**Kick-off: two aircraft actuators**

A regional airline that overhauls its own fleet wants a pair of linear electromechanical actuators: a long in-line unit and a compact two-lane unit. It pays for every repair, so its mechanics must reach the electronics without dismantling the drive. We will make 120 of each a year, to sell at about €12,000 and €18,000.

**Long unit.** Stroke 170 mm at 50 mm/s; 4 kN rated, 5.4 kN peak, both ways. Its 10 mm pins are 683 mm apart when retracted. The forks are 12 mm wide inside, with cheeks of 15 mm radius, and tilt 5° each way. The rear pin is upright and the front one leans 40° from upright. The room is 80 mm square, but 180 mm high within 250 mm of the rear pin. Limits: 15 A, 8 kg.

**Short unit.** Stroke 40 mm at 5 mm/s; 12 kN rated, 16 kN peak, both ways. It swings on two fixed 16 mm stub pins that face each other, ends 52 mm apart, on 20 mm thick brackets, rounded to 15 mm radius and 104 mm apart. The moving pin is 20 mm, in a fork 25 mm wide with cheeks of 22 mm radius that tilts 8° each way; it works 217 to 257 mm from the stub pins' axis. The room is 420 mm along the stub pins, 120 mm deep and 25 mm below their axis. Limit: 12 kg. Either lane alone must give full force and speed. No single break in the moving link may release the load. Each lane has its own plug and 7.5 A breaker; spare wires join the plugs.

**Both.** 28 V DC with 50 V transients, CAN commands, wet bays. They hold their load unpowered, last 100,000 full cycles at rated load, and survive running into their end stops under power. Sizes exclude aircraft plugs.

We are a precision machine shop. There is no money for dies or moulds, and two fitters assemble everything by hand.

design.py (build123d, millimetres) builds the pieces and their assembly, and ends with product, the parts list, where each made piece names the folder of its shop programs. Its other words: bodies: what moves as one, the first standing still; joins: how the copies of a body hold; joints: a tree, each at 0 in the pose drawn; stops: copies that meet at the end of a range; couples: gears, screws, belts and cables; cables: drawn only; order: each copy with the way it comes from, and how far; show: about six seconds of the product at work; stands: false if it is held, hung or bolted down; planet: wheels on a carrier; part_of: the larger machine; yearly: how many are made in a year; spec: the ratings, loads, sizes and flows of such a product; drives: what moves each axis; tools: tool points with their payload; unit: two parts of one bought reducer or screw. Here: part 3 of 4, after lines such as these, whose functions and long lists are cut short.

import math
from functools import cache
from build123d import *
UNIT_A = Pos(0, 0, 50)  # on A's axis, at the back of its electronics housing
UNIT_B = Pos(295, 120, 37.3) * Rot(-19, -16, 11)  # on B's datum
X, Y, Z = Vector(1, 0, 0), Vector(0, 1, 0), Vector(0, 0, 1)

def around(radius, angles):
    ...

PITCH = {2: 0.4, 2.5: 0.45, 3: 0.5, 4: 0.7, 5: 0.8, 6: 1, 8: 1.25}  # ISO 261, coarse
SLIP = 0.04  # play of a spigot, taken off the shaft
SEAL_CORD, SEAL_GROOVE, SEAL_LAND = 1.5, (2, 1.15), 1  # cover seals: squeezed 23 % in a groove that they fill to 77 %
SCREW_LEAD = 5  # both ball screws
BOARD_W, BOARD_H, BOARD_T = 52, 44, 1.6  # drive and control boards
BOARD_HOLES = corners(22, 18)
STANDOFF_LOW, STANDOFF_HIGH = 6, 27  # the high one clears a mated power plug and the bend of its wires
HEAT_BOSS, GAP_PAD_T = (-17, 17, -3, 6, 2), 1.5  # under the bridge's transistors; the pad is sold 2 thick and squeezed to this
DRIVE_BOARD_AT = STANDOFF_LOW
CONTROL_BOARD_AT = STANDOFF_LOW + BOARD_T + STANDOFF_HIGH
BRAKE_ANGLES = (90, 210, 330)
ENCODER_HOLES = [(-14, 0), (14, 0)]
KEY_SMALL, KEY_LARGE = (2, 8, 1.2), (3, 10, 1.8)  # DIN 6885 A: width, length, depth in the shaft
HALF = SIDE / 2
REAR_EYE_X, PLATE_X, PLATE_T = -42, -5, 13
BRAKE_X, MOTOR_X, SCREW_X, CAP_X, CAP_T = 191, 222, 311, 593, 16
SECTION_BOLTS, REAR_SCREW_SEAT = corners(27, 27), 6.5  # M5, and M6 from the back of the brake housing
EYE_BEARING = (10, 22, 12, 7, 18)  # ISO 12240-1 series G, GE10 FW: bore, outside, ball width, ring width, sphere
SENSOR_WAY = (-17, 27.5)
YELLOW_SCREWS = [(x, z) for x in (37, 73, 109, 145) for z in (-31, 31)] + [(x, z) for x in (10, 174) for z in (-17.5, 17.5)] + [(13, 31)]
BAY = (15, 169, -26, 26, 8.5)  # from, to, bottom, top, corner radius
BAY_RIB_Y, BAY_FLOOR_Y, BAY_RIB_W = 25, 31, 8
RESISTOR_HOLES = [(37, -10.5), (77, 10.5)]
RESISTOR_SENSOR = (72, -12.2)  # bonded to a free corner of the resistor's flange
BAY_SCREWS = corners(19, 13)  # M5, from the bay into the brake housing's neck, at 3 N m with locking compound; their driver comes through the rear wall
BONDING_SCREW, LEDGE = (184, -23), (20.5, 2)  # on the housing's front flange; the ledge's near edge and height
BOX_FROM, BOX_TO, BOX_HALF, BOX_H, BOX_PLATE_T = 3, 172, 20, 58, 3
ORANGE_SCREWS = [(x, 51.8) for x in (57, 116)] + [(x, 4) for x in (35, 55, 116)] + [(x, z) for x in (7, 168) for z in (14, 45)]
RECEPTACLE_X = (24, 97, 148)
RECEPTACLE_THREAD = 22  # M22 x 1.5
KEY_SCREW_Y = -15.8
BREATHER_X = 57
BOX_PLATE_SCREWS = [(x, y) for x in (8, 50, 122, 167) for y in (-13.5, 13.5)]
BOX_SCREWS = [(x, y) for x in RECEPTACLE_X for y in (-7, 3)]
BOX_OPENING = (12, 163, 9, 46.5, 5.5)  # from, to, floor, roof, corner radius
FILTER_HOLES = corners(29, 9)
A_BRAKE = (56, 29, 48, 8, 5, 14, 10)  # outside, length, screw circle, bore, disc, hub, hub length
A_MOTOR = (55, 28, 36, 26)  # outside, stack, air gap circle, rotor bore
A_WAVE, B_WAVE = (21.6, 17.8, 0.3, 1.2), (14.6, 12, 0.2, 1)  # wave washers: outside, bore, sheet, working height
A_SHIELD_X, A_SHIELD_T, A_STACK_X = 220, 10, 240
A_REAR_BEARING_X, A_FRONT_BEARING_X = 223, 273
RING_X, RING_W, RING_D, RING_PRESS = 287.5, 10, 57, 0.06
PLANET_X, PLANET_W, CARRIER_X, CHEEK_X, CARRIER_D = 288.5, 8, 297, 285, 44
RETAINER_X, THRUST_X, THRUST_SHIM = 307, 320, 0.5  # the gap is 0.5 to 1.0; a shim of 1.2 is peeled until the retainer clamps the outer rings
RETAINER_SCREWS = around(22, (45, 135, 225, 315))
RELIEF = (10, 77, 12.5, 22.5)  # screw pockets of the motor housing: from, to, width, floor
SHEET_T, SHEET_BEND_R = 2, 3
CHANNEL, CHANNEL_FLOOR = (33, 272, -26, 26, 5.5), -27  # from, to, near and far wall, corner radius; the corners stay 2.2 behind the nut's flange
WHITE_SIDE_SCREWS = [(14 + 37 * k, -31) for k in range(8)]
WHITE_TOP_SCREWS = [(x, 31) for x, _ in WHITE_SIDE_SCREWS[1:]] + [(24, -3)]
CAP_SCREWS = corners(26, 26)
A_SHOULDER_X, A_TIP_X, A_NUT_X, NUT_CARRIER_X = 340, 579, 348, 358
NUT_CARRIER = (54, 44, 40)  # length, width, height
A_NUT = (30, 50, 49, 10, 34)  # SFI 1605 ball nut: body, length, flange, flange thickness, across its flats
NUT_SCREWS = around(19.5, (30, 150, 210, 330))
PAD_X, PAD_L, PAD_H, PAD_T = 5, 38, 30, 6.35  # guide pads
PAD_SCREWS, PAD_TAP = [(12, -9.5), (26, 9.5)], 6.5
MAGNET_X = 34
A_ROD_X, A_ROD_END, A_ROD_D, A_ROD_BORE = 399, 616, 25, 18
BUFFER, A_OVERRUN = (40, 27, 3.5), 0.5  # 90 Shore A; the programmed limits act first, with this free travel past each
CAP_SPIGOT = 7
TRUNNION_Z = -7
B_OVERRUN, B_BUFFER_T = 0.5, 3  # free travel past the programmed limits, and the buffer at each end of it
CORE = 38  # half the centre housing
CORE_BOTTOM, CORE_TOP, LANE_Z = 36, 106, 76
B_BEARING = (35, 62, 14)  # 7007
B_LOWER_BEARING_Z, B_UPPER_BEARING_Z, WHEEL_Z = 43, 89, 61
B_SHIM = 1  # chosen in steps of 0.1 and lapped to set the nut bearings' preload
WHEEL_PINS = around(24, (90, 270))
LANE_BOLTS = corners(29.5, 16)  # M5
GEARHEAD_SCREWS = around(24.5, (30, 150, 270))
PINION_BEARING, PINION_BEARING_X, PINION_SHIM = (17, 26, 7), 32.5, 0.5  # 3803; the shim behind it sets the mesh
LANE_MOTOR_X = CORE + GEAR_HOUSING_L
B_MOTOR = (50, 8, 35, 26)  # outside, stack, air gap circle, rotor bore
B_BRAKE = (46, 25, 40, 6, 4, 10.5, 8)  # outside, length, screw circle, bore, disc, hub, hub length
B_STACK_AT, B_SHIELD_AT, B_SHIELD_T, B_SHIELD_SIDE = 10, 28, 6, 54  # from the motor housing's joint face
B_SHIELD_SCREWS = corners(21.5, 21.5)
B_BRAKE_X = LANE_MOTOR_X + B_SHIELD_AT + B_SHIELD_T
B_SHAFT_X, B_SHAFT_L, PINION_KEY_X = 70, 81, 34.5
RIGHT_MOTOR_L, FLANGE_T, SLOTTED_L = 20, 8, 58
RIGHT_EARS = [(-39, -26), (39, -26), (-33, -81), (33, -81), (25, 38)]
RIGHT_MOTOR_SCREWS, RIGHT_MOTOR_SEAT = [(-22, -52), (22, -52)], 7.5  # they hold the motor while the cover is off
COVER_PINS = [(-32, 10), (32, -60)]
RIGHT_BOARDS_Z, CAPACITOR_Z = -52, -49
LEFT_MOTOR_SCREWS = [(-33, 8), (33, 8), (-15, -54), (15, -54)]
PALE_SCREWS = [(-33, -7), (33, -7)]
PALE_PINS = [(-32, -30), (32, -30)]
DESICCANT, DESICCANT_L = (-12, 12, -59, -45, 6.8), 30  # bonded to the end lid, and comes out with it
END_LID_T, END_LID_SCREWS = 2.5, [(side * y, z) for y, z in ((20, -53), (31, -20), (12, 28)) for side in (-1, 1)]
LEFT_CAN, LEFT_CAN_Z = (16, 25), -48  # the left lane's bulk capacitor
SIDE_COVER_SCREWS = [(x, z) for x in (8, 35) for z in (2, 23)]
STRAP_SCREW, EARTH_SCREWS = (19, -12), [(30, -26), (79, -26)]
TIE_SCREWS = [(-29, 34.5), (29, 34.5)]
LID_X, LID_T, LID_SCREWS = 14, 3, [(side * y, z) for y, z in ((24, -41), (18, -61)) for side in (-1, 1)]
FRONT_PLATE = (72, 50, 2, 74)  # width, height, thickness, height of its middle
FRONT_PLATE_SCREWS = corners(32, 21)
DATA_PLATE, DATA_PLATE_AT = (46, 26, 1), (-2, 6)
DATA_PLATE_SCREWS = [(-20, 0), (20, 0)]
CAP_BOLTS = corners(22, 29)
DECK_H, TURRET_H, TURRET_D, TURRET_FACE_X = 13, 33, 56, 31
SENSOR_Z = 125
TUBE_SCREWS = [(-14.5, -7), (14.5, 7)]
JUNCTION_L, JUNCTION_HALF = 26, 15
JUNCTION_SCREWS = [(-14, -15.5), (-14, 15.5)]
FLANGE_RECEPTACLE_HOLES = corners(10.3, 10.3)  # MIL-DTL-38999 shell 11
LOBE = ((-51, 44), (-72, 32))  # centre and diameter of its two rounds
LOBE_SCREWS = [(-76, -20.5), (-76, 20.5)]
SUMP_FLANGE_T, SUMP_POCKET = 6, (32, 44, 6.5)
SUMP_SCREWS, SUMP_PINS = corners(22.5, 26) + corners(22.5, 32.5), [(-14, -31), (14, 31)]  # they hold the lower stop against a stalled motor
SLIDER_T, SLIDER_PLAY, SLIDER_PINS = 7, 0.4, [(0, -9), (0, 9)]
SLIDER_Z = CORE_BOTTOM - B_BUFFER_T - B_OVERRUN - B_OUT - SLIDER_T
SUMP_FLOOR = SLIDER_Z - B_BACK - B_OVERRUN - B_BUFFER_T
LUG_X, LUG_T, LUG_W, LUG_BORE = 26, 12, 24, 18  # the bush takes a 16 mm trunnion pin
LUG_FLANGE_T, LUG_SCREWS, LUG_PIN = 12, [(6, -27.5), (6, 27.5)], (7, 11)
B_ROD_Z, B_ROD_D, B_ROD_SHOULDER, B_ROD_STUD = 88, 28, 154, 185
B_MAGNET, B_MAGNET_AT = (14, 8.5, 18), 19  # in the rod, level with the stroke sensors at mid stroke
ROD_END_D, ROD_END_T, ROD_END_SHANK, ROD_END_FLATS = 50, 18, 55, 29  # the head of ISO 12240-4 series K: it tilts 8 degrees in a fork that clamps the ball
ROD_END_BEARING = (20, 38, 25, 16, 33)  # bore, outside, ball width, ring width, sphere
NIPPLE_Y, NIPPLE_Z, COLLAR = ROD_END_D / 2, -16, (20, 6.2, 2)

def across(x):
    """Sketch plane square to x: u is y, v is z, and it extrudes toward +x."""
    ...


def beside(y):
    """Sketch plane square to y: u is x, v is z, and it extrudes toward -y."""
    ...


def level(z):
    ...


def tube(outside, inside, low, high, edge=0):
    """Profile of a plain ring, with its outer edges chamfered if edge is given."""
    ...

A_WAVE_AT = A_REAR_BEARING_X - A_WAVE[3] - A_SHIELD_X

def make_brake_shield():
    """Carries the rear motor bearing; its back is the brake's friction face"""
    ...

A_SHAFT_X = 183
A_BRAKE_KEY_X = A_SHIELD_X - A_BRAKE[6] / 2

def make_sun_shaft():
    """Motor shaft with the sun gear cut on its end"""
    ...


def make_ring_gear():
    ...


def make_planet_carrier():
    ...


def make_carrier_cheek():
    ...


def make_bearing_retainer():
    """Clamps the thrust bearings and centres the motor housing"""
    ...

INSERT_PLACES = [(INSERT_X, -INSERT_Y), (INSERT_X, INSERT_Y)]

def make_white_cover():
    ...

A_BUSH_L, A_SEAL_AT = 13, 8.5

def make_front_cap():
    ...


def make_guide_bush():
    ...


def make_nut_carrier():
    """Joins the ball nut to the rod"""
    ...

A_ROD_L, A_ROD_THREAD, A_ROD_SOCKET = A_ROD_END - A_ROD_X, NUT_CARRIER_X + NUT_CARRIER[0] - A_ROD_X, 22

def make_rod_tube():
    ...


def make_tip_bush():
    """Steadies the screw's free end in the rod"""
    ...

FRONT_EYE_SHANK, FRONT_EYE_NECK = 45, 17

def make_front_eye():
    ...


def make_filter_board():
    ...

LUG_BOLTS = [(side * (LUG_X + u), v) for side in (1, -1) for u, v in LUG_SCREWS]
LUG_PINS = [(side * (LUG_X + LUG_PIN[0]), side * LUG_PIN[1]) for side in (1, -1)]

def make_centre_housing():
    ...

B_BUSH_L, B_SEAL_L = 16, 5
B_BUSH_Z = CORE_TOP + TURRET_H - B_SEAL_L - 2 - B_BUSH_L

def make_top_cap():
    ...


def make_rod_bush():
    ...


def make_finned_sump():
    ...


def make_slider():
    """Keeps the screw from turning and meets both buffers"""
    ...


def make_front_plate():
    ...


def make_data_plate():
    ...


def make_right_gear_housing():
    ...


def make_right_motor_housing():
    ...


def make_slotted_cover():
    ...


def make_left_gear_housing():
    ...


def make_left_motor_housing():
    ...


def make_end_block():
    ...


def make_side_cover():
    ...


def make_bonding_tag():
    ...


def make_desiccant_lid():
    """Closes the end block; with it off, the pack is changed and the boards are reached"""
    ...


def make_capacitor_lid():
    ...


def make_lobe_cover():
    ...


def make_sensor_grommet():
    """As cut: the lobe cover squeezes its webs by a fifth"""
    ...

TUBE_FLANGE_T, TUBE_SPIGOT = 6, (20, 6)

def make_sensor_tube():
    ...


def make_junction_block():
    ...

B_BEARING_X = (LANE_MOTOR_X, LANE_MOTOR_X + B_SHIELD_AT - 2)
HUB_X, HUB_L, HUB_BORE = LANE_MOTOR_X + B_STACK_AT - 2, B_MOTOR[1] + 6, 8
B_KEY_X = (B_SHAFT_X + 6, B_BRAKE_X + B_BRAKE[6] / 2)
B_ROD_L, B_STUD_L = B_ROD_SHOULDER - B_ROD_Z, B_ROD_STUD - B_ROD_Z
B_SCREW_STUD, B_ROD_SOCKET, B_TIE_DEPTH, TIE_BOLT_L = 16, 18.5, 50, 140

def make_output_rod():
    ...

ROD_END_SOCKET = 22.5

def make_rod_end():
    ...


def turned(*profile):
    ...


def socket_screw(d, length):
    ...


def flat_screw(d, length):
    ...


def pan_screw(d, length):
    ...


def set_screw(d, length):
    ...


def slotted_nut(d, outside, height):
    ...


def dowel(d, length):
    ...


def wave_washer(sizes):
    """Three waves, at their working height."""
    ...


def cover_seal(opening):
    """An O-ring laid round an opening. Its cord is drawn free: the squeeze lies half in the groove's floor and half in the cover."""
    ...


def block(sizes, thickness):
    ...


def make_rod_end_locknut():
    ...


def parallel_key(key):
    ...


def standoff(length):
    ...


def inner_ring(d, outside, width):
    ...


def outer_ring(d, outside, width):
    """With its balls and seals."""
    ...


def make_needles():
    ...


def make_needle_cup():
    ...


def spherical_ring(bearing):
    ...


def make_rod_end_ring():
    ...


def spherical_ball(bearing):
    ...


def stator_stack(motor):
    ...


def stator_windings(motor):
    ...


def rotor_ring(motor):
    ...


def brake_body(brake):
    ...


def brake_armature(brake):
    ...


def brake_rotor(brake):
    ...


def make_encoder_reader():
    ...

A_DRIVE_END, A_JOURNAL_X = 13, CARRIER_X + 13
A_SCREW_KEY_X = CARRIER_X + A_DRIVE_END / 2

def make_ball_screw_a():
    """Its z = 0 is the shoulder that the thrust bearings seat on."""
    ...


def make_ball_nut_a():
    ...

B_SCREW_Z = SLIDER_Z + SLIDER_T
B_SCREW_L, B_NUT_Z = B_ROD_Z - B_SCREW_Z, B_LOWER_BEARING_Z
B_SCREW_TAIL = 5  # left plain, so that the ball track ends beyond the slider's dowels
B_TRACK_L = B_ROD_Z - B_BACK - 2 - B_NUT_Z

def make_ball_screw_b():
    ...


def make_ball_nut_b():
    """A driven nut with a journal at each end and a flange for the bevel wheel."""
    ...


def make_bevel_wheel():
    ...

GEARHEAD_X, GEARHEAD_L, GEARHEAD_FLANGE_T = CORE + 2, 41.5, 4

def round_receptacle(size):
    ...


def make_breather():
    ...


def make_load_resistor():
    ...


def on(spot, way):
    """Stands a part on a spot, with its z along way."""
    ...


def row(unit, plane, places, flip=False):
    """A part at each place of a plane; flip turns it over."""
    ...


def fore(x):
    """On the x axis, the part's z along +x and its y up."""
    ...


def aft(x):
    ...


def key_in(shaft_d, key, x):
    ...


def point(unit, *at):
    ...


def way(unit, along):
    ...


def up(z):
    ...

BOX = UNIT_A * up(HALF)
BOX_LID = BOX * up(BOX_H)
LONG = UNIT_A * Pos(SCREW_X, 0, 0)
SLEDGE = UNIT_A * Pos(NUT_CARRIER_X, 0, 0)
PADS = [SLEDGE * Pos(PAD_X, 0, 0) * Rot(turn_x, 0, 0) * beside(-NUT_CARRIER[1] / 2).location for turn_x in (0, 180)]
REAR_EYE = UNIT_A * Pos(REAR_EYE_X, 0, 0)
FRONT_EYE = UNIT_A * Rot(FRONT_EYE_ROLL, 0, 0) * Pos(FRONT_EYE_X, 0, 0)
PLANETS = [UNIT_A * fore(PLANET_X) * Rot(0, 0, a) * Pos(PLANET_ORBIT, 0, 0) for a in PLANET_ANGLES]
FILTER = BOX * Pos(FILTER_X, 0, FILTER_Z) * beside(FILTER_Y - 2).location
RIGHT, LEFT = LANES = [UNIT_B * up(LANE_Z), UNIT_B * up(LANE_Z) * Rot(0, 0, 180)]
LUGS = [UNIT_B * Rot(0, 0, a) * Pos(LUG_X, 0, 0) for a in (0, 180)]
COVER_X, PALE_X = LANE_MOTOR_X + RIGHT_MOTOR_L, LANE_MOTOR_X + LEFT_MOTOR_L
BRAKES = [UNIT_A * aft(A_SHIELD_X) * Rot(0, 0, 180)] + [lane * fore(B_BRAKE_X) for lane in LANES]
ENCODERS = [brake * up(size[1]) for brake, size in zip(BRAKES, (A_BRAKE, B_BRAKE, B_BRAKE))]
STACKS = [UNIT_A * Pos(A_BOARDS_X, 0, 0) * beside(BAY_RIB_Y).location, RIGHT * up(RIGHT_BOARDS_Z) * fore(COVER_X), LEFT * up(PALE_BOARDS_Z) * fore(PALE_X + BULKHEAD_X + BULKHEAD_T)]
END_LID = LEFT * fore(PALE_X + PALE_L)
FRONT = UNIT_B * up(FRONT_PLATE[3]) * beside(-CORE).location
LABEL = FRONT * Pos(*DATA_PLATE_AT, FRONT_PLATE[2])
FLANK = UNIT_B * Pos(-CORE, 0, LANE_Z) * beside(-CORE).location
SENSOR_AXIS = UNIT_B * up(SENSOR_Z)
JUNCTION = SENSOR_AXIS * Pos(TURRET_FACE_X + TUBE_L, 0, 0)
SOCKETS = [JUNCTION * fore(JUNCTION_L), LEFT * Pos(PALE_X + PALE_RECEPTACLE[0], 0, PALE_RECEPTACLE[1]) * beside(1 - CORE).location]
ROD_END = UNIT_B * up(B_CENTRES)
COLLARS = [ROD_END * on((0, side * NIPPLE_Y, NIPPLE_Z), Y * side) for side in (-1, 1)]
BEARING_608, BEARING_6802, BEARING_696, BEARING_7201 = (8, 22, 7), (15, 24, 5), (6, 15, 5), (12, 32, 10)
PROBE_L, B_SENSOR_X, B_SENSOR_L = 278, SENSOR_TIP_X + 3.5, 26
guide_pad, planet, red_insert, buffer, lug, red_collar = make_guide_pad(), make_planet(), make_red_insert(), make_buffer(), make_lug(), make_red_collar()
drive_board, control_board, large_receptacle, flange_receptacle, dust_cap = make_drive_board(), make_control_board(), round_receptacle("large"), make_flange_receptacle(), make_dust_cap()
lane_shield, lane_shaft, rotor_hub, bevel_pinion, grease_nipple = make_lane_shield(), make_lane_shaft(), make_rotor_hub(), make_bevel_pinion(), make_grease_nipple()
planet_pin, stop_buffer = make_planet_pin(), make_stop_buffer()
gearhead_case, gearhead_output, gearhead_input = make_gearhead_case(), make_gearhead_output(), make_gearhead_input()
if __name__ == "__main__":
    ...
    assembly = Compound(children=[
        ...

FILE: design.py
        LONG * make_white_cover(),  # White cover-1
        LONG * up(HALF - SHEET_T) * cover_seal(CHANNEL),  # White cover seal-1
        *[LONG * Pos(x, y, HALF - SHEET_T) * red_insert for x, y in INSERT_PLACES],  # Red insert
        UNIT_A * Pos(CAP_X, 0, 0) * make_front_cap(),  # Front cap-1
        UNIT_A * fore(CAP_X - CAP_SPIGOT) * make_guide_bush(),  # Guide bush-1
        UNIT_A * fore(CAP_X + CAP_T - A_SEAL_AT) * turned((25, 0), (33, 0), (33, 5), (31, 5), (29, 2), (27, 5), (25, 5)),  # Rod seal-1
        UNIT_A * fore(CAP_X + CAP_T - 2.5) * turned((25.5, 0), (33, 0), (33, 2.5), (35, 2.5), (35, 6, 1), (29, 6), (25, 7), (25, 6), (25.5, 5)),  # Wiper-1
        *[UNIT_A * fore(x) * buffer for x in (A_NUT_X - A_OVERRUN - BUFFER[2], CAP_X - CAP_SPIGOT - BUFFER[2])],  # Buffer
        UNIT_A * fore(A_SHIELD_X) * make_brake_shield(),  # Brake shield-1
        UNIT_A * aft(A_STACK_X + A_MOTOR[1]) * stator_stack(A_MOTOR),  # Stator A-1
        UNIT_A * aft(A_STACK_X + A_MOTOR[1]) * stator_windings(A_MOTOR),  # Windings A-1
        UNIT_A * aft(A_STACK_X + A_MOTOR[1]) * rotor_ring(A_MOTOR),  # Rotor A-1
        UNIT_A * fore(A_SHAFT_X) * make_sun_shaft(),  # Sun shaft-1
        UNIT_A * fore(A_REAR_BEARING_X) * inner_ring(*BEARING_608),  # Rear bearing inner-1
        UNIT_A * fore(A_REAR_BEARING_X) * outer_ring(*BEARING_608),  # Rear bearing outer-1
        UNIT_A * fore(A_SHIELD_X + A_WAVE_AT) * wave_washer(A_WAVE),  # Wave washer A-1
        UNIT_A * fore(A_FRONT_BEARING_X) * inner_ring(*BEARING_6802),  # Front bearing inner-1
        UNIT_A * fore(A_FRONT_BEARING_X) * outer_ring(*BEARING_6802),  # Front bearing outer-1
        BRAKES[0] * brake_body(A_BRAKE),  # Brake A body-1
        BRAKES[0] * brake_armature(A_BRAKE),  # Brake A armature-1
        UNIT_A * aft(A_SHIELD_X) * brake_rotor(A_BRAKE),  # Brake A disc-1
        UNIT_A * key_in(8, KEY_SMALL, A_BRAKE_KEY_X) * parallel_key(KEY_SMALL),  # Small key-1
        UNIT_A * fore(RING_X) * make_ring_gear(),  # Ring gear-1
        *[at * planet for at in PLANETS],  # Planet
        *[at * make_needle_cup() for at in PLANETS],  # Needle cup
        *[at * make_needles() for at in PLANETS],  # Needles
        *[at * up(CHEEK_X - PLANET_X) * planet_pin for at in PLANETS],  # Planet pin
        UNIT_A * fore(CARRIER_X) * make_planet_carrier(),  # Planet carrier-1
        UNIT_A * fore(CHEEK_X) * make_carrier_cheek(),  # Carrier cheek-1
        UNIT_A * on((CARRIER_X + 3, -15, 0), -Y) * set_screw(3, 10),  # Carrier set screw-1
        UNIT_A * key_in(10, KEY_LARGE, A_SCREW_KEY_X) * parallel_key(KEY_LARGE),  # Large key-1
        UNIT_A * fore(RETAINER_X) * make_bearing_retainer(),  # Bearing retainer-1
        *[UNIT_A * fore(THRUST_X + k * BEARING_7201[2]) * inner_ring(*BEARING_7201) for k in (0, 1)],  # Thrust bearing inner
        *[UNIT_A * fore(THRUST_X + k * BEARING_7201[2]) * outer_ring(*BEARING_7201) for k in (0, 1)],  # Thrust bearing outer
        UNIT_A * aft(THRUST_X) * turned(*tube(18, 12, 0, 1)),  # Shim ring-1
        UNIT_A * aft(THRUST_X) * turned(*tube(31.8, 26, 0, THRUST_SHIM)),  # Thrust shim-1
        UNIT_A * aft(THRUST_X - 1) * slotted_nut(12, 21, 7.6),  # Preload nut-1
        UNIT_A * fore(A_SHOULDER_X) * make_ball_screw_a(),  # Ball screw A-1
        UNIT_A * fore(A_NUT_X) * make_ball_nut_a(),  # Ball nut A-1
        UNIT_A * fore(A_TIP_X) * make_tip_bush(),  # Tip bush-1
        SLEDGE * make_nut_carrier(),  # Nut carrier-1
        *[at * guide_pad for at in PADS],  # Guide pad
        SLEDGE * Pos(MAGNET_X, SENSOR_WAY[0], NUT_CARRIER[2] / 2 - 3) * turned((0, 0), (6, 0, 0.15), (6, 3, 0.15), (0, 3)),  # Position magnet-1
        LONG * Pos(0, *SENSOR_WAY) * fore(0.5) * turned((0, 0), (6, 0), (6, 12), (4, 12), (4, PROBE_L, 0.5), (0, PROBE_L)),  # Stroke probe-1
        UNIT_A * fore(A_ROD_X) * make_rod_tube(),  # Rod tube-1
        UNIT_A * fore(A_ROD_END) * slotted_nut(20, 28, 5),  # Eye locknut-1
        FRONT_EYE * fore(0) * make_front_eye(),  # Front eye-1
        *[at * spherical_ring(EYE_BEARING) for at in (REAR_EYE, FRONT_EYE)],  # Eye bearing ring
        *[at * spherical_ball(EYE_BEARING) for at in (REAR_EYE, FRONT_EYE)],  # Eye bearing ball
        BOX_LID * Pos(RECEPTACLE_X[0], 0, BOX_PLATE_T) * round_receptacle("small"),  # Service receptacle-1
        *[BOX_LID * Pos(x, 0, BOX_PLATE_T) * large_receptacle for x in RECEPTACLE_X[1:]],  # Main receptacle
        *[BOX_LID * Pos(x, 0, -3.5) * slotted_nut(RECEPTACLE_THREAD, 28, 3.5) for x in RECEPTACLE_X],  # Jam nut
        BOX_LID * Pos(BREATHER_X, 0, BOX_PLATE_T) * make_breather(),  # Breather-1
        FILTER * make_filter_board(),  # Filter board-1
        UNIT_A * Pos(sum(x for x, _ in RESISTOR_HOLES) / 2, 0, 0) * beside(BAY_RIB_Y).location * make_load_resistor(),  # Load resistor-1
        UNIT_A * Pos(RESISTOR_SENSOR[0], 0, RESISTOR_SENSOR[1]) * beside(BAY_RIB_Y - 2.5).location * block((-3, 3, -2, 2), 2.5),  # Resistor sensor-1
        *[at * pan_screw(2.5, 3) for at in row(BOX_LID, level(BOX_PLATE_T), [(x, KEY_SCREW_Y) for x in RECEPTACLE_X])],  # Key screw
        *[at * socket_screw(3, 8) for at in row(BOX_LID, level(BOX_PLATE_T), BOX_PLATE_SCREWS)],  # Connector plate screw
        *[at * socket_screw(4, 16) for at in row(BOX, level(BOX_OPENING[2]), BOX_SCREWS)],  # Box screw
        *[at * pan_screw(3, 6) for at in row(FILTER, level(BOARD_T), FILTER_HOLES)],  # Filter board screw
        *[at * socket_screw(3, 8) for at in row(UNIT_A, beside(BAY_RIB_Y - 2.5), RESISTOR_HOLES)],  # Resistor screw
        *[at * flat_screw(2.5, 8) for at in row(UNIT_A, beside(-HALF), YELLOW_SCREWS)],  # Yellow cover screw
        *[at * flat_screw(2.5, 8) for at in row(BOX, beside(-BOX_HALF), ORANGE_SCREWS)],  # Orange cover screw
        *[at * flat_screw(2.5, 6) for at in row(LONG, beside(-HALF), WHITE_SIDE_SCREWS)],  # White side screw
        *[at * flat_screw(2.5, 6) for at in row(LONG, level(HALF), WHITE_TOP_SCREWS)],  # White top screw
        *[at * socket_screw(5, 20) for at in row(UNIT_A, across(PLATE_X - PLATE_T + 6), SECTION_BOLTS, True)],  # Eye plate screw
        *[at * socket_screw(5, 16) for at in row(UNIT_A, across(BAY[1]), BAY_SCREWS, True)],  # Bay screw
        *[at * socket_screw(6, 40) for at in row(UNIT_A, across(BRAKE_X + REAR_SCREW_SEAT), SECTION_BOLTS, True)],  # Rear section screw
        UNIT_A * Pos(*BONDING_SCREW, HALF) * pan_screw(3, 4),  # Bonding screw-1
        *[at * socket_screw(5, 20) for at in row(UNIT_A, across(MOTOR_X + RELIEF[1]), SECTION_BOLTS, True)],  # Front section screw
        *[at * socket_screw(5, 16) for at in row(UNIT_A, across(CAP_X + CAP_T - 6.5), CAP_SCREWS)],  # Front cap screw
        *[at * flat_screw(4, 12) for at in row(UNIT_A, across(RETAINER_X), RETAINER_SCREWS, True)],  # Retainer screw
        *[at * socket_screw(4, 12) for at in row(UNIT_A, across(A_NUT_X + 4.5), NUT_SCREWS, True)],  # Ball nut screw
        *[at * flat_screw(3, 12) for side in PADS for at in row(side, level(PAD_T), PAD_SCREWS)],  # Pad screw
        *[at * socket_screw(3, 35) for at in row(BRAKES[0], level(A_BRAKE[1]), around(A_BRAKE[2] / 2, BRAKE_ANGLES))],  # Brake A screw
        UNIT_A * Pos(RING_X + RING_W / 2, 0, RING_D / 2 - 0.7 + 6) * set_screw(4, 6),  # Lock screw-1
        UNIT_A * on((A_SHIELD_X + 6.5, 0, -HALF), -Z) * set_screw(4, 6),  # Lock screw-2
        UNIT_B * up(CORE_BOTTOM) * make_centre_housing(),  # Centre housing-1
        UNIT_B * up(CORE_TOP) * make_top_cap(),  # Top cap-1
        UNIT_B * up(B_BUSH_Z) * make_rod_bush(),  # Rod bush-1
        UNIT_B * up(CORE_TOP + TURRET_H - B_SEAL_L) * turned((28.5, 0), (36, 0), (36, B_SEAL_L), (31, B_SEAL_L - 1), (28, B_SEAL_L), (28, B_SEAL_L - 1), (28.5, B_SEAL_L - 2)),  # Scraper seal-1
        UNIT_B * up(CORE_BOTTOM) * make_finned_sump(),  # Finned sump-1
        *[at * lug for at in LUGS],  # Lug
        *[at * up(TRUNNION_Z) * fore(0) * turned(*tube(LUG_BORE, 16, 0, LUG_T, 0.3)) for at in LUGS],  # Lug bush
        FRONT * make_front_plate(),  # Front plate-1
        LABEL * make_data_plate(),  # Data plate-1
        RIGHT * Pos(CORE, 0, 0) * make_right_gear_housing(),  # Right gear housing-1
        RIGHT * Pos(LANE_MOTOR_X, 0, 0) * make_right_motor_housing(),  # Right motor housing-1
        RIGHT * Pos(COVER_X, 0, 0) * make_slotted_cover(),  # Slotted cover-1
        LEFT * Pos(CORE, 0, 0) * make_left_gear_housing(),  # Left gear housing-1
        LEFT * Pos(LANE_MOTOR_X, 0, 0) * make_left_motor_housing(),  # Left motor housing-1
        LEFT * Pos(PALE_X, 0, 0) * make_end_block(),  # End block-1
        FLANK * make_side_cover(),  # Side cover-1
        FLANK * Pos(-STRAP_SCREW[0], STRAP_SCREW[1], 0) * make_bonding_tag(),  # Bonding tag-1
        LEFT * fore(CORE + LID_X) * make_capacitor_lid(),  # Capacitor lid-1
        LEFT * up(LEFT_CAN_Z) * fore(CORE + LID_X + LID_T + 1) * turned((0, 0), (LEFT_CAN[0], 0, 0.8), (*LEFT_CAN, 0.8), (0, LEFT_CAN[1])),  # Left capacitor-1
        END_LID * make_desiccant_lid(),  # Desiccant lid-1
        END_LID * up(-DESICCANT_L) * block(DESICCANT, DESICCANT_L),  # Desiccant pack-1
        UNIT_B * Pos(LOBE[0][0], 0, CORE_TOP + DECK_H) * make_lobe_cover(),  # Lobe cover-1
        SENSOR_AXIS * aft(-TURRET_D / 2 - 0.5) * make_sensor_grommet(),  # Sensor grommet-1
        SENSOR_AXIS * fore(TURRET_FACE_X) * make_sensor_tube(),  # Sensor tube-1
        JUNCTION * make_junction_block(),  # Junction block-1
        *[at * flange_receptacle for at in SOCKETS],  # Lane receptacle
        *[at * up(19) * dust_cap for at in SOCKETS],  # Dust cap
        *[lane * up(SENSOR_Z - LANE_Z) * fore(B_SENSOR_X) * turned((0, 0), (8, 0, 0.5), (8, B_SENSOR_L, 0.5), (0, B_SENSOR_L)) for lane in LANES],  # Stroke sensor
        RIGHT * up(CAPACITOR_Z) * fore(LANE_MOTOR_X - FLANGE_T) * turned((0, -25), (26, -25, 1.5), (26, 0), (12, 0), (12, FLANGE_T, 0.5), (0, FLANGE_T)),  # Bulk capacitor-1
        UNIT_B * up(B_NUT_Z) * make_ball_nut_b(),  # Ball nut B-1
        UNIT_B * up(B_SCREW_Z) * make_ball_screw_b(),  # Ball screw B-1

        *[UNIT_B * up(z) * inner_ring(*B_BEARING) for z in (B_LOWER_BEARING_Z, B_UPPER_BEARING_Z)],  # Nut bearing inner
        *[UNIT_B * up(z) * outer_ring(*B_BEARING) for z in (B_LOWER_BEARING_Z, B_UPPER_BEARING_Z)],  # Nut bearing outer
        UNIT_B * up(B_UPPER_BEARING_Z + B_BEARING[2]) * turned(*tube(61.8, 50, 0, B_SHIM)),  # Preload shim-1
        RIGHT * Rot(180, 0, 0) * make_bevel_wheel(),  # Bevel wheel-1
        *[at * dowel(3, 6) for at in row(UNIT_B, level(WHEEL_Z - 3), WHEEL_PINS)],  # Wheel pin
        UNIT_B * up(SLIDER_Z) * make_slider(),  # Slider-1
        *[at * dowel(3, 6) for at in row(UNIT_B, level(B_SCREW_Z - 3), SLIDER_PINS)],  # Slider pin
        *[UNIT_B * up(z) * stop_buffer for z in (SUMP_FLOOR, CORE_BOTTOM - B_BUFFER_T)],  # Stop buffer
        UNIT_B * on((0, 0, SLIDER_Z), -Z) * flat_screw(8, TIE_BOLT_L),  # Tie bolt-1
        UNIT_B * up(B_ROD_Z) * make_output_rod(),  # Output rod-1
        UNIT_B * up(B_ROD_Z + B_MAGNET_AT) * turned(*tube(*B_MAGNET[:2], 0, B_MAGNET[2], 0.2)),  # Reference magnet-1
        ROD_END * up(-ROD_END_SHANK - 10) * make_rod_end_locknut(),  # Rod end locknut-1
        ROD_END * make_rod_end(),  # Rod end-1
        ROD_END * fore(0) * make_rod_end_ring(),  # Rod end bearing ring-1
        ROD_END * fore(0) * spherical_ball(ROD_END_BEARING),  # Rod end bearing ball-1
        *[at * red_collar for at in COLLARS],  # Red collar
        *[at * up(COLLAR[2]) * grease_nipple for at in COLLARS],  # Grease nipple
        *[lane * fore(0) * bevel_pinion for lane in LANES],  # Bevel pinion
        *[lane * key_in(8, KEY_LARGE, PINION_KEY_X) * parallel_key(KEY_LARGE) for lane in LANES],  # Large key
        *[lane * fore(PINION_BEARING_X) * inner_ring(*PINION_BEARING) for lane in LANES],  # Pinion bearing inner
        *[lane * fore(PINION_BEARING_X) * outer_ring(*PINION_BEARING) for lane in LANES],  # Pinion bearing outer
        *[lane * aft(GEARHEAD_X) * turned(*tube(PINION_BEARING[1] - 0.2, 22, 0, PINION_SHIM)) for lane in LANES],  # Pinion shim
        *[lane * fore(GEARHEAD_X) * gearhead_case for lane in LANES],  # Gearhead case
        *[lane * fore(GEARHEAD_X) * gearhead_output for lane in LANES],  # Gearhead output
        *[lane * fore(GEARHEAD_X) * gearhead_input for lane in LANES],  # Gearhead input
        *[lane * fore(LANE_MOTOR_X + B_STACK_AT) * stator_stack(B_MOTOR) for lane in LANES],  # Stator B
        *[lane * fore(LANE_MOTOR_X + B_STACK_AT) * stator_windings(B_MOTOR) for lane in LANES],  # Windings B
        *[lane * fore(LANE_MOTOR_X + B_STACK_AT) * rotor_ring(B_MOTOR) for lane in LANES],  # Rotor B
        *[lane * fore(B_SHAFT_X) * lane_shaft for lane in LANES],  # Lane shaft
        *[lane * fore(HUB_X) * rotor_hub for lane in LANES],  # Rotor hub
        *[lane * key_in(6, KEY_SMALL, x) * parallel_key(KEY_SMALL) for lane in LANES for x in B_KEY_X],  # Small key
        *[lane * fore(x) * inner_ring(*BEARING_696) for lane in LANES for x in B_BEARING_X],  # Lane bearing inner
        *[lane * fore(x) * outer_ring(*BEARING_696) for lane in LANES for x in B_BEARING_X],  # Lane bearing outer
        *[lane * fore(B_BEARING_X[1] + BEARING_696[2]) * wave_washer(B_WAVE) for lane in LANES],  # Wave washer B
        *[lane * fore(LANE_MOTOR_X + B_SHIELD_AT) * lane_shield for lane in LANES],  # Lane shield
        *[at * brake_body(B_BRAKE) for at in BRAKES[1:]],  # Brake B body
        *[at * brake_armature(B_BRAKE) for at in BRAKES[1:]],  # Brake B armature
        *[at * brake_rotor(B_BRAKE) for at in BRAKES[1:]],  # Brake B disc
        *[at * make_encoder_reader() for at in ENCODERS],  # Encoder reader
        *[at * turned(*tube(14, 6 + SLIP, 1, 8)) for at in ENCODERS],  # Encoder ring
        *[at * up(STANDOFF_LOW - GAP_PAD_T) * block(HEAT_BOSS, GAP_PAD_T) for at in STACKS],  # Gap pad
        *[at * up(DRIVE_BOARD_AT) * drive_board for at in STACKS],  # Drive board
        *[at * up(CONTROL_BOARD_AT) * control_board for at in STACKS],  # Control board
        *[at * standoff(STANDOFF_LOW) for stack in STACKS for at in row(stack, level(0), BOARD_HOLES)],  # Low standoff
        *[at * standoff(STANDOFF_HIGH) for stack in STACKS for at in row(stack, level(DRIVE_BOARD_AT + BOARD_T), BOARD_HOLES)],  # High standoff
        *[at * pan_screw(3, 6) for stack in STACKS for at in row(stack, level(CONTROL_BOARD_AT + BOARD_T), BOARD_HOLES)],  # Board screw
        *[at * socket_screw(2.5, 6) for encoder in ENCODERS for at in row(encoder, level(2), ENCODER_HOLES)],  # Encoder screw
        *[at * socket_screw(3, 30) for brake in BRAKES[1:] for at in row(brake, level(B_BRAKE[1]), around(B_BRAKE[2] / 2, BRAKE_ANGLES))],  # Brake B screw
        *[at * socket_screw(3, 12) for lane in LANES for at in row(lane, across(B_BRAKE_X), B_SHIELD_SCREWS)],  # Shield screw
        *[at * flat_screw(3, 10) for lane in LANES for at in row(lane, across(GEARHEAD_X + GEARHEAD_L), GEARHEAD_SCREWS)],  # Gearhead screw
        *[at * socket_screw(5, 45) for lane in LANES for at in row(lane, across(LANE_MOTOR_X - 9), LANE_BOLTS)],  # Lane screw
        *[at * socket_screw(4, 35) for at in row(RIGHT, across(COVER_X + FLANGE_T), RIGHT_EARS)],  # Ear screw
        *[at * socket_screw(4, 20) for at in row(RIGHT, across(COVER_X - RIGHT_MOTOR_SEAT), RIGHT_MOTOR_SCREWS)],  # Right motor screw
        *[at * dowel(3, 6) for at in row(RIGHT, across(COVER_X - 3), COVER_PINS)],  # Cover pin
        *[at * flat_screw(3, 8) for at in row(END_LID, level(END_LID_T), END_LID_SCREWS)],  # End lid screw
        *[at * socket_screw(4, 40) for at in row(LEFT, across(PALE_X - 8), LEFT_MOTOR_SCREWS)],  # Left motor screw
        *[at * socket_screw(4, 12) for at in row(LEFT, across(PALE_X + 5), PALE_SCREWS)],  # End block screw
        *[at * dowel(4, 10) for at in row(LEFT, across(PALE_X - 5), PALE_PINS)],  # End block pin
        *[at * socket_screw(4, 12) for at in row(LEFT, across(CORE + 6), TIE_SCREWS)],  # Cap tie screw
        *[at * pan_screw(3, 8) for at in row(LEFT, across(CORE + LID_X), LID_SCREWS, True)],  # Lid screw
        *[at * pan_screw(3, 6) for at in row(FLANK, level(2), [(-u, v) for u, v in SIDE_COVER_SCREWS + [STRAP_SCREW]])],  # Side cover screw
        *[at * pan_screw(3, 4) for at in row(FLANK, level(0), [(-u, v) for u, v in EARTH_SCREWS])],  # Earth screw
        *[at * pan_screw(3, 6) for at in row(FRONT, level(FRONT_PLATE[2]), FRONT_PLATE_SCREWS)],  # Front plate screw
        *[at * pan_screw(2, 3) for at in row(LABEL, level(DATA_PLATE[2]), DATA_PLATE_SCREWS)],  # Data plate screw
        *[at * socket_screw(5, 16) for at in row(UNIT_B, level(CORE_TOP + DECK_H - 6), CAP_BOLTS)],  # Top cap screw
        *[at * socket_screw(3, 8) for at in row(UNIT_B, level(CORE_TOP + DECK_H + 3), LOBE_SCREWS)],  # Lobe screw
        *[at * socket_screw(3, 12) for at in row(SENSOR_AXIS, across(TURRET_FACE_X + TUBE_FLANGE_T), TUBE_SCREWS)],  # Tube screw
        *[at * socket_screw(3, 8) for at in row(JUNCTION, level(2.5 - JUNCTION_HALF), JUNCTION_SCREWS)],  # Junction screw
        *[at * socket_screw(2.5, 8) for socket in SOCKETS for at in row(socket, level(2.5), FLANGE_RECEPTACLE_HOLES)],  # Receptacle screw
        *[at * socket_screw(3, 12) for at in row(UNIT_B, level(CORE_BOTTOM - SUMP_FLANGE_T), SUMP_SCREWS, True)],  # Sump screw
        *[at * dowel(3, 6) for at in row(UNIT_B, level(CORE_BOTTOM - 3), SUMP_PINS)],  # Sump pin
        *[at * socket_screw(6, 20) for at in row(UNIT_B, level(CORE_BOTTOM - LUG_FLANGE_T), LUG_BOLTS, True)],  # Lug screw
        *[at * dowel(4, 10) for at in row(UNIT_B, level(CORE_BOTTOM - 5), LUG_PINS)],  # Lug pin
    ])


# ---- The product
AL, AL_STRONG, AL_SHEET, STAINLESS, BRONZE = "aluminium 6061-T6", "aluminium 7075-T6", "aluminium 5052-H32", "stainless steel 303", "phosphor bronze"
STAINLESS_STRONG = "stainless steel 17-4PH"  # for the fittings that carry the thrust; bought aged to H1150 and cut as sold
ALLOY, GEAR_STEEL = "alloy steel 42CrMo4", "case-hardening steel 16MnCr5"
BLACK, BRIGHT = "#333335 paint", "stainless steel"


def thread(male, d, pitch, start, end):
    """A thread between two points, or two heights on the z axis."""
    start, end = ([0, 0, p] if isinstance(p, (int, float)) else list(p) for p in (start, end))
    return {"male": male, "d": d, "pitch": pitch, "from": start, "to": end}


def made(name, material, finish, *threads):
    return {name: {"folder": name.lower().replace(" ", "_"), "material": material, "finish": finish, **({"threads": list(threads)} if threads else {})}}


def bought(name, sold_as, material, finish, grams, *threads, **flags):
    return {name: {"bought": sold_as, "material": material, "finish": finish, "grams": grams, **flags, **({"threads": list(threads)} if threads else {})}}


def standard(sold_as, finish, *names):
    return {name: {"bought": sold_as, "finish": finish} for name in names}


def copies(name, count, first=1):
    return [f"{name}-{k}" for k in range(first, first + count)]


def one(*names, k=1):
    return [f"{name}-{k}" for name in names]


def put(names, unit=None, along=None, travel=40):
    return {"put": names, "from": way(unit, along), "travel": travel} if unit else {"put": names}


def tuck(name, unit, *moves):
    """Goes in by several straight moves, given from its place outward."""
    return {"put": [name], "path": [way(unit, move) for move in moves]}


def group(name, *steps):
    return {"group": name, "steps": list(steps)}


def joint(name, kind, parent, unit, at, axis, **more):
    return {"name": name, "type": kind, "on": parent, "moves": name, "at": point(unit, *at), "axis": way(unit, axis), **more}


def swivel(tilt):
    return {"range": {"tilt": [-tilt, tilt], "lean": [-tilt, tilt], "turn": [-180, 180]}, "holds_by": "load"}


MOTOR_A = "frameless brushless motor 55 x 28, bore 26, 0.84 N m, 28 V, Hall sensors"
MOTOR_B = "frameless brushless motor 50 x 8, bore 26, 0.25 N m, 28 V, Hall sensors"
BRAKE_A = "spring-applied servo holding brake 2 N m, 28 V 9 W, bore 8, 56 x 29, with encoder holes"
BRAKE_B = "spring-applied brake 0.5 N m, two coils of 28 V 7 W, bore 6, 46 x 25, with encoder holes"
SCREW_A = "ball screw and nut 16 x 5, thread 239 long, 13.5 kN"
SCREW_B = "ball screw 25 x 5, hollow, with driven nut, thread 80 long, plain tail 5 long, 16.9 kN"
GEARHEAD = "planetary gearbox 42, two stages, 20:1, 8 N m, keyed input bore 6"
ENCODER = "magnetic kit encoder 22, bore 6, 4096 steps, 5 V"
NEEDLES = "needle roller bearing with cage and cup, 6 x 10 x 8"
EYE = "spherical plain bearing GE10 FW, 10 x 22 x 12, PTFE-lined"
PINION_BALLS = "double-row angular contact ball bearing 3803, 17 x 26 x 7"
BEARING_STEEL = "bearing steel 100Cr6"

PIECES = {
    **made("Eye plate", STAINLESS_STRONG, "#8e9294 paint"),
    **made("Spacer plate", AL, "#1f3434 paint"),
    **made("Electronics housing", AL, "#3a9a98 paint"),
    **made("Yellow cover", AL, "#c0c008 paint"),
    **made("Connector box", AL, "#3a9a98 paint"),
    **made("Orange cover", AL, "#c87404 paint"),
    **made("Connector plate", AL, "#66666c paint"),
    **made("Brake housing", AL, "#68a556 paint"),
    **made("Motor housing", AL, "#5a8fab paint"),
    **made("Screw housing", AL, "aluminium"),
    **made("White cover", AL_SHEET, "#dcdadf paint"),
    **made("Red insert", "acrylic", "#70002c plastic"),
    **made("Front cap", AL, "#4c6266 paint"),
    **made("Guide bush", BRONZE, "bronze"),
    **made("Buffer", "rubber NBR", "black rubber"),
    **made("Brake shield", ALLOY, "bright steel"),
    **made("Sun shaft", GEAR_STEEL, "bright steel"),
    **made("Ring gear", ALLOY, "bright steel"),
    **made("Planet", GEAR_STEEL, "bright steel"),
    **made("Planet carrier", ALLOY, "bright steel"),
    **made("Carrier cheek", ALLOY, "bright steel"),
    **made("Bearing retainer", AL_STRONG, "aluminium"),
    **made("Tip bush", BRONZE, "bronze"),
    **made("Nut carrier", AL_STRONG, "aluminium", thread(False, 24, 1.5, (A_ROD_X - NUT_CARRIER_X, 0, 0), (NUT_CARRIER[0], 0, 0))),
    **made("Guide pad", BRONZE, "bronze"),
    **made("Rod tube", "stainless steel 304", BRIGHT, thread(True, 24, 1.5, 0, A_ROD_THREAD - 3), thread(False, 20, 1.5, A_ROD_L, A_ROD_L - A_ROD_SOCKET)),
    **made("Front eye", ALLOY, "#d9a22a paint", thread(True, 20, 1.5, -FRONT_EYE_SHANK, -FRONT_EYE_NECK - 3)),
    **made("Drive board", "FR4", "green"),
    **made("Control board", "FR4", "green"),
    **made("Filter board", "FR4", "green"),
    **made("Centre housing", STAINLESS, BRIGHT),
    **made("Top cap", STAINLESS, BRIGHT),
    **made("Rod bush", BRONZE, "bronze"),
    **made("Finned sump", AL_STRONG, "#a39a8c paint"),
    **made("Lug", STAINLESS_STRONG, BRIGHT),
    **made("Front plate", AL, BLACK),
    **made("Data plate", AL_SHEET, "#d5d8da paint"),
    **made("Right gear housing", AL, "aluminium"),
    **made("Right motor housing", AL, BLACK),
    **made("Slotted cover", AL, BLACK),
    **made("Left gear housing", AL, BLACK),
    **made("Left motor housing", AL, BLACK),
    **made("End block", AL, "#c9bda5 paint"),
    **made("Side cover", AL, BLACK),
    **made("Bonding tag", "stainless steel 304", BRIGHT),
    **made("Desiccant lid", AL, "#c9bda5 paint"),
    **made("Lobe cover", AL, "aluminium"),
    **made("Sensor grommet", "rubber NBR", "black rubber"),
    **made("Sensor tube", AL, BLACK),
    **made("Junction block", AL, BLACK),
    **made("Slider", ALLOY, "grey steel"),
    **made("Output rod", "stainless steel 304", BRIGHT, thread(True, 20, 1.5, B_STUD_L, B_ROD_L + 3)),
    **made("Rod end", STAINLESS_STRONG, BRIGHT, thread(False, 20, 1.5, -ROD_END_SHANK, ROD_END_SOCKET - ROD_END_SHANK)),
    **made("Red collar", "acetal (POM)", "#dc3420 plastic"),
    **made("Lane shaft", ALLOY, "bright steel"),
    **made("Rotor hub", AL_STRONG, "aluminium"),
    **made("Lane shield", ALLOY, "bright steel"),
    **made("Planet pin", GEAR_STEEL, "bright steel"),
    **made("Stop buffer", "rubber NBR", "black rubber"),  # 90 Shore A
    **made("Capacitor lid", AL, "aluminium"),
    **bought("Stator A", MOTOR_A, "laminated silicon steel", "steel", 190),
    **bought("Windings A", MOTOR_A, "copper, potted", "copper", 122),
    **bought("Rotor A", MOTOR_A, "steel ring with samarium-cobalt magnets", "nickel", 100),
    **bought("Stator B", MOTOR_B, "laminated silicon steel", "steel", 40),
    **bought("Windings B", MOTOR_B, "copper, potted", "copper", 45),
    **bought("Rotor B", MOTOR_B, "steel ring with samarium-cobalt magnets", "nickel", 33),
    **{name: entry for size, sold_as, brake, grams in (("A", BRAKE_A, A_BRAKE, (254, 45, 25)), ("B", BRAKE_B, B_BRAKE, (148, 29, 13))) for name, entry in {
        **bought(f"Brake {size} body", sold_as, "mild steel S235", "zinc steel", grams[0], *[thread(False, 2.5, PITCH[2.5], (*p, brake[1]), (*p, brake[1] - 6)) for p in ENCODER_HOLES]),
        **bought(f"Brake {size} armature", sold_as, "mild steel S235", "grey steel", grams[1]),
        **bought(f"Brake {size} disc", sold_as, "steel hub with friction linings", "black linings", grams[2])}.items()},
    **bought("Encoder reader", ENCODER, "PBT", "black plastic", 6),
    **bought("Encoder ring", ENCODER, "stainless steel 430", "grey steel", 6),
    **bought("Ball screw A", SCREW_A, "bearing steel", "bright steel", 385, thread(True, 16, SCREW_LEAD, 0, A_TIP_X - A_SHOULDER_X), thread(True, 12, 1, A_JOURNAL_X - A_SHOULDER_X, THRUST_X - A_SHOULDER_X + 0.5)),
    **bought("Ball nut A", SCREW_A, "bearing steel", "grey steel", 220, thread(False, 16, SCREW_LEAD, 0, A_NUT[1])),
    **bought("Ball screw B", SCREW_B, "bearing steel", "bright steel", 290, thread(True, 25, SCREW_LEAD, B_SCREW_TAIL, B_SCREW_L), thread(True, 16, 1.5, B_SCREW_L + B_SCREW_STUD, B_SCREW_L)),
    **bought("Ball nut B", SCREW_B, "bearing steel", "grey steel", 270, thread(False, 25, SCREW_LEAD, 0, B_TRACK_L)),
    **bought("Gearhead case", GEARHEAD, "steel", "grey steel", 190),
    **bought("Gearhead output", GEARHEAD, "case-hardened steel", "bright steel", 110),
    **bought("Gearhead input", GEARHEAD, "case-hardened steel", "bright steel", 55),
    **bought("Bevel wheel", "stock bevel gear, module 1.25, 48 teeth, 3:1, hardened", "case-hardened steel", "grey steel", 60),
    **bought("Bevel pinion", "stock bevel gear, module 1.25, 16 teeth, 3:1, hardened", "case-hardened steel", "grey steel", 24),
    **bought("Pinion bearing inner", PINION_BALLS, BEARING_STEEL, "bright steel", 4),
    **bought("Pinion bearing outer", PINION_BALLS, BEARING_STEEL, "bright steel", 7),
    **bought("Thrust bearing inner", "angular contact ball bearing 7201 B, 12 x 32 x 10, 40 degrees", BEARING_STEEL, "bright steel", 11),
    **bought("Thrust bearing outer", "angular contact ball bearing 7201 B, 12 x 32 x 10, 40 degrees", BEARING_STEEL, "bright steel", 26),
    **bought("Nut bearing inner", "angular contact ball bearing 7007, 35 x 62 x 14", BEARING_STEEL, "bright steel", 52),
    **bought("Nut bearing outer", "angular contact ball bearing 7007, 35 x 62 x 14", BEARING_STEEL, "bright steel", 100),
    **standard("BEARING 608", "bright steel", "Rear bearing inner", "Rear bearing outer"),
    **standard("BEARING 6802", "bright steel", "Front bearing inner", "Front bearing outer"),
    **standard("BEARING 696", "bright steel", "Lane bearing inner", "Lane bearing outer"),
    **bought("Needle cup", NEEDLES, "case-hardened sheet steel", "bright steel", 1.2),
    **bought("Needles", NEEDLES, BEARING_STEEL, "bright steel", 1),
    **bought("Eye bearing ring", EYE, BEARING_STEEL, "blackened steel", 9),
    **bought("Eye bearing ball", EYE, BEARING_STEEL, "chrome", 12),
    **bought("Rod end bearing ring", "spherical plain bearing 20 x 38 x 25, wide, greased", "stainless steel 440C", BRIGHT, 44),
    **bought("Rod end bearing ball", "spherical plain bearing 20 x 38 x 25, wide, greased", "stainless steel 440C", "chrome", 70),
    **bought("Lug bush", "wrapped composite bush 16 x 18 x 12", "steel, bronze and PTFE", "blackened steel", 5),
    **bought("Rod seal", "hydraulic rod seal 25 x 33 x 5, polyurethane u-cup, 400 bar", "polyurethane 93 shore a", "blue", 1.8),
    **bought("Wiper", "rod wiper 25 x 33 x 7, metal-cased, NBR", "rubber NBR", "black rubber", 6),
    **bought("Scraper seal", "rod scraper seal 28 x 36 x 5, metal-cased, NBR", "rubber NBR", "black rubber", 5),
    **bought("Shim ring", "shim ring 12 x 18 x 1, steel, DIN 988", "steel", "bright steel", 1.1),
    **bought("Thrust shim", "laminated peelable shim 26 x 32, sold 1.2 thick and peeled to fit", "stainless steel 304", "bright steel", 1),
    **bought("Preload shim", "shim ring 50 x 62 x 1, steel, DIN 988", "steel", "bright steel", 8.2),
    **bought("Wave washer A", "wave spring washer for bearing 608, 21.6 x 17.8 x 0.3, 30 N", "spring steel", "bright steel", 0.28, flexible=True),
    **bought("Wave washer B", "wave spring washer for bearing 696, 14.6 x 12 x 0.2, 15 N", "spring steel", "bright steel", 0.09, flexible=True),
    **bought("Pinion shim", "laminated peelable shim 22 x 26, sold 1 thick and peeled to fit", "stainless steel 304", "bright steel", 0.6),
    **bought("Gap pad", "self-adhesive insulating thermal pad 34 x 9 x 2, 3 W/mK", "silicone rubber", "blue", 1.5),
    **bought("Preload nut", "slotted locknut GUK M12x1, 21 x 7.6, with nylon insert", "steel", "zinc steel", 12, thread(False, 12, 1, 0, 7.6)),
    **{name: entry for colour, inside, grams in (("Yellow", 128, 0.9), ("Orange", 119, 0.8), ("White", 184, 1.3)) for name, entry in bought(
        f"{colour} cover seal", f"O-ring {inside} x {SEAL_CORD}, NBR 70 Shore A, laid in an oblong groove", "rubber NBR", "black rubber", grams).items()},
    **bought("Wire grommet", "long rubber sleeve grommet, 14 outside, bore 11, grip 18", "rubber NBR", "black rubber", 1.7),
    **bought("Desiccant pack", "self-adhesive silica gel cartridge 24 x 14 x 30", "silica gel in a porous shell", "white plastic", 7),
    **bought("Reference magnet", "ring magnet 14 x 8.5 x 18, magnetised along, samarium-cobalt", "samarium-cobalt", "nickel", 14.6),
    **bought("Small key", "parallel key DIN6885 A 2 x 2 x 8, steel C45", "steel C45", "bright steel", 0.24),
    **bought("Large key", "parallel key DIN6885 A 3 x 3 x 10, steel C45", "steel C45", "bright steel", 0.7),
    **bought("Eye locknut", "slotted locknut M20x1.5, 28 x 5", "steel", "blackened steel", 11, thread(False, 20, 1.5, 0, 5)),
    **bought("Jam nut", "slotted round panel nut M22x1.5, 28 wide, 3.5 thick, brass", "brass", "nickel", 7, thread(False, RECEPTACLE_THREAD, 1.5, 0, 3.5)),
    **bought("Service receptacle", "sealed circular connector, jam-nut receptacle M22 x 1.5 with O-ring, shell 23 across, 28 V 5 A", "aluminium, nickel-plated", "#4a4e54 paint", 28, thread(True, RECEPTACLE_THREAD, 1.5, -11, 0)),
    **bought("Main receptacle", "sealed circular connector, jam-nut receptacle M22 x 1.5 with O-ring, shell 29 across, 28 V 23 A", "aluminium, nickel-plated", "#4a4e54 paint", 40, thread(True, RECEPTACLE_THREAD, 1.5, -11, 0)),
    **bought("Lane receptacle", "circular connector, MIL-DTL-38999 flange receptacle with EMI filter, shell 11, 13 contacts of 5 A, 28 V", "aluminium, zinc-nickel", BLACK, 16, thread(True, 19, 1.27, 19, 12)),
    **bought("Dust cap", "protective cap for MIL-DTL-38999 shell 11, with lanyard", "aluminium, zinc-nickel", BLACK, 8, thread(False, 19, 1.27, -7, 0)),
    **bought("Breather", "membrane breather vent M8 x 0.75", "stainless steel 316", BRIGHT, 10, thread(True, 8, 0.75, -6, 0)),
    **bought("Stroke probe", "magnetostrictive position sensor, probe 4 x 266, M6 x 0.75, 5 V", "stainless steel 316", BRIGHT, 25, thread(True, 6, 0.75, 0, 12)),
    **bought("Stroke sensor", "absolute two-axis Hall position sensor M8 x 0.75 x 26, 45 mm range, 0.5 to 4.5 V out, 5 V", "stainless steel 316", BRIGHT, 8, thread(True, 8, 0.75, 0, B_SENSOR_L)),
    **bought("Load resistor", "aluminium-housed resistor 4.7 ohm 50 W", "aluminium", "gold", 32),
    **bought("Resistor sensor", "thermistor 10 kilohm in a flat aluminium case 6 x 4 x 2.5, with leads, to 200 C", "aluminium", "aluminium", 0.2),
    **bought("Bulk capacitor", "electrolytic capacitor 2200 uF 63 V, 26 x 25, threaded neck M12 x 1", "aluminium", "black plastic", 22, thread(True, 12, 1, FLANGE_T, 0)),
    **bought("Left capacitor", "electrolytic capacitor 1000 uF 63 V, 16 x 25, with leads", "aluminium", "black plastic", 8),
    **bought("Tie bolt", "countersunk socket screw M8 x 140, non-magnetic A286, 1100 MPa", "stainless steel A286", BRIGHT, 58, thread(True, 8, PITCH[8], -TIE_BOLT_L, -5)),
    **bought("Rod end locknut", "thin nut M20x1.5, 30 x 10, drilled for lock wire", "stainless steel 304", BRIGHT, 35, thread(False, 20, 1.5, 0, 10)),
    **bought("Grease nipple", "cone-head lubricator M6 x 1, short", "zinc steel", "zinc steel", 3.1, thread(True, 6, 1, -5.5, 0)),
    **{name: entry for kind, length, grams in (("Low", STANDOFF_LOW, 1.5), ("High", STANDOFF_HIGH, 6)) for name, entry in bought(
        f"{kind} standoff", f"board standoff M3, male-female, {length} high", "brass", "brass", grams,
        thread(True, 3, PITCH[3], 0, -6), thread(False, 3, PITCH[3], length, length - min(length - 1, 7))).items()},
    **standard("MAGNET 6x3", "nickel", "Position magnet"),
    **standard("ISO4026 M3x10", "blackened steel", "Carrier set screw"),
    **standard("ISO4026 M4x6", BRIGHT, "Lock screw"),
    **standard("ISO2338 3x6", "bright steel", "Wheel pin", "Slider pin", "Sump pin", "Cover pin"),
    **standard("ISO2338 4x10", "bright steel", "End block pin", "Lug pin"),
    **standard("ISO7045 M2x3", BRIGHT, "Data plate screw"),
    **standard("ISO7045 M2.5x3", "#1018b0 paint", "Key screw"),
    **standard("ISO7045 M3x4", BRIGHT, "Earth screw", "Bonding screw"),
    **standard("ISO7045 M3x6", BRIGHT, "Filter board screw", "Board screw", "Side cover screw", "Front plate screw"),
    **standard("ISO7045 M3x8", BRIGHT, "Lid screw"),
    **standard("ISO10642 M2.5x6", "grey steel", "White side screw", "White top screw"),
    **standard("ISO10642 M2.5x8", "blackened steel", "Yellow cover screw", "Orange cover screw"),
    **standard("ISO10642 M3x8", BRIGHT, "End lid screw"),
    **standard("ISO10642 M3x12", BRIGHT, "Pad screw"),
    **standard("ISO10642 M3x10", BRIGHT, "Gearhead screw"),
    **standard("ISO10642 M4x12", BRIGHT, "Retainer screw"),
    **standard("ISO4762 M2.5x6", BRIGHT, "Encoder screw"),
    **standard("ISO4762 M2.5x8", BRIGHT, "Receptacle screw"),
    **standard("ISO4762 M3x8", "blackened steel", "Connector plate screw"),
    **standard("ISO4762 M3x8", BRIGHT, "Resistor screw", "Lobe screw", "Junction screw"),
    **standard("ISO4762 M3x12", BRIGHT, "Shield screw", "Tube screw"),
    **standard("ISO4762 M3x12", "blackened steel", "Sump screw"),  # class 12.9
    **standard("ISO4762 M3x30", BRIGHT, "Brake B screw"),
    **standard("ISO4762 M3x35", BRIGHT, "Brake A screw"),
    **standard("ISO4762 M4x12", BRIGHT, "Ball nut screw", "End block screw", "Cap tie screw"),
    **standard("ISO4762 M4x16", BRIGHT, "Box screw"),
    **standard("ISO4762 M4x20", BRIGHT, "Right motor screw"),
    **standard("ISO4762 M4x35", BRIGHT, "Ear screw"),
    **standard("ISO4762 M4x40", BRIGHT, "Left motor screw"),
    **standard("ISO4762 M5x16", "blackened steel", "Front cap screw", "Bay screw"),
    **standard("ISO4762 M5x16", "zinc steel", "Top cap screw"),  # class 12.9, zinc-flake coated: 8 kN of preload each against 6 kN at peak
    **standard("ISO4762 M5x20", "blackened steel", "Eye plate screw", "Front section screw"),
    **standard("ISO4762 M5x45", BRIGHT, "Lane screw"),
    **standard("ISO4762 M6x20", BRIGHT, "Lug screw"),
    **standard("ISO4762 M6x40", "blackened steel", "Rear section screw"),
}

SIDES = {1: "right", 2: "left"}
BODIES = {
    "frame": ["Screw housing-1", "Centre housing-1"],
    "A stroke": one("Ball nut A", "Nut carrier", "Position magnet", "Rod tube", "Eye locknut", "Front eye") + ["Eye bearing ring-2"] + copies("Guide pad", 2) + copies("Pad screw", 4) + copies("Ball nut screw", 4),
    "A screw": one("Ball screw A", "Tip bush", "Shim ring", "Preload nut", "Large key", "Planet carrier", "Carrier cheek", "Carrier set screw") + copies("Thrust bearing inner", 2) + copies("Planet pin", 3) + copies("Needles", 3),
    "A rotor": one("Sun shaft", "Rotor A", "Rear bearing inner", "Front bearing inner", "Brake A disc", "Small key", "Encoder ring"),
    **{f"A planet {k}": one("Planet", "Needle cup", k=k) for k in (1, 2, 3)},
    "A rear eye": ["Eye bearing ball-1"],
    "A front eye": ["Eye bearing ball-2"],
    "B stroke": one("Ball screw B", "Slider", "Tie bolt", "Output rod", "Reference magnet", "Rod end locknut", "Rod end", "Rod end bearing ring") + copies("Slider pin", 2) + copies("Red collar", 2) + copies("Grease nipple", 2),
    "B nut": one("Ball nut B", "Bevel wheel") + copies("Wheel pin", 2) + copies("Nut bearing inner", 2),
    **{f"B {side} pinion": one("Bevel pinion", "Pinion bearing inner", "Gearhead output", k=k) + [f"Large key-{k + 1}"] for k, side in SIDES.items()},
    **{f"B {side} rotor": one("Lane shaft", "Rotor hub", "Rotor B", "Brake B disc", "Gearhead input", k=k) + [f"Encoder ring-{k + 1}"] + copies("Small key", 2, 2 * k) + copies("Lane bearing inner", 2, 2 * k - 1) for k, side in SIDES.items()},
    "B rod end": ["Rod end bearing ball-1"],
}

FLANGES = [
    ("Electronics housing", "Connector box"), ("Connector box", "Connector plate"), ("Electronics housing", "Brake housing"), ("Brake housing", "Motor housing"),
    ("Motor housing", "Screw housing"), ("Screw housing", "Front cap"), ("Electronics housing", "Spacer plate"), ("End block", "Desiccant lid"),
    *[("Centre housing", name) for name in ("Top cap", "Finned sump", "Front plate", "Right gear housing", "Left gear housing")],
    ("Right gear housing", "Right motor housing"), ("Right motor housing", "Slotted cover"), ("Top cap", "Sensor tube"), ("Left motor housing", "End block"),
    *[("Junction block", name) for name in ("Sensor tube", "Right gear housing", "Right motor housing", "Lane receptacle")],
    *[("Left gear housing", name) for name in ("Left motor housing", "Top cap", "Capacitor lid")],
    *[("Lobe cover", name) for name in ("Top cap", "Left gear housing", "Left motor housing")],
]
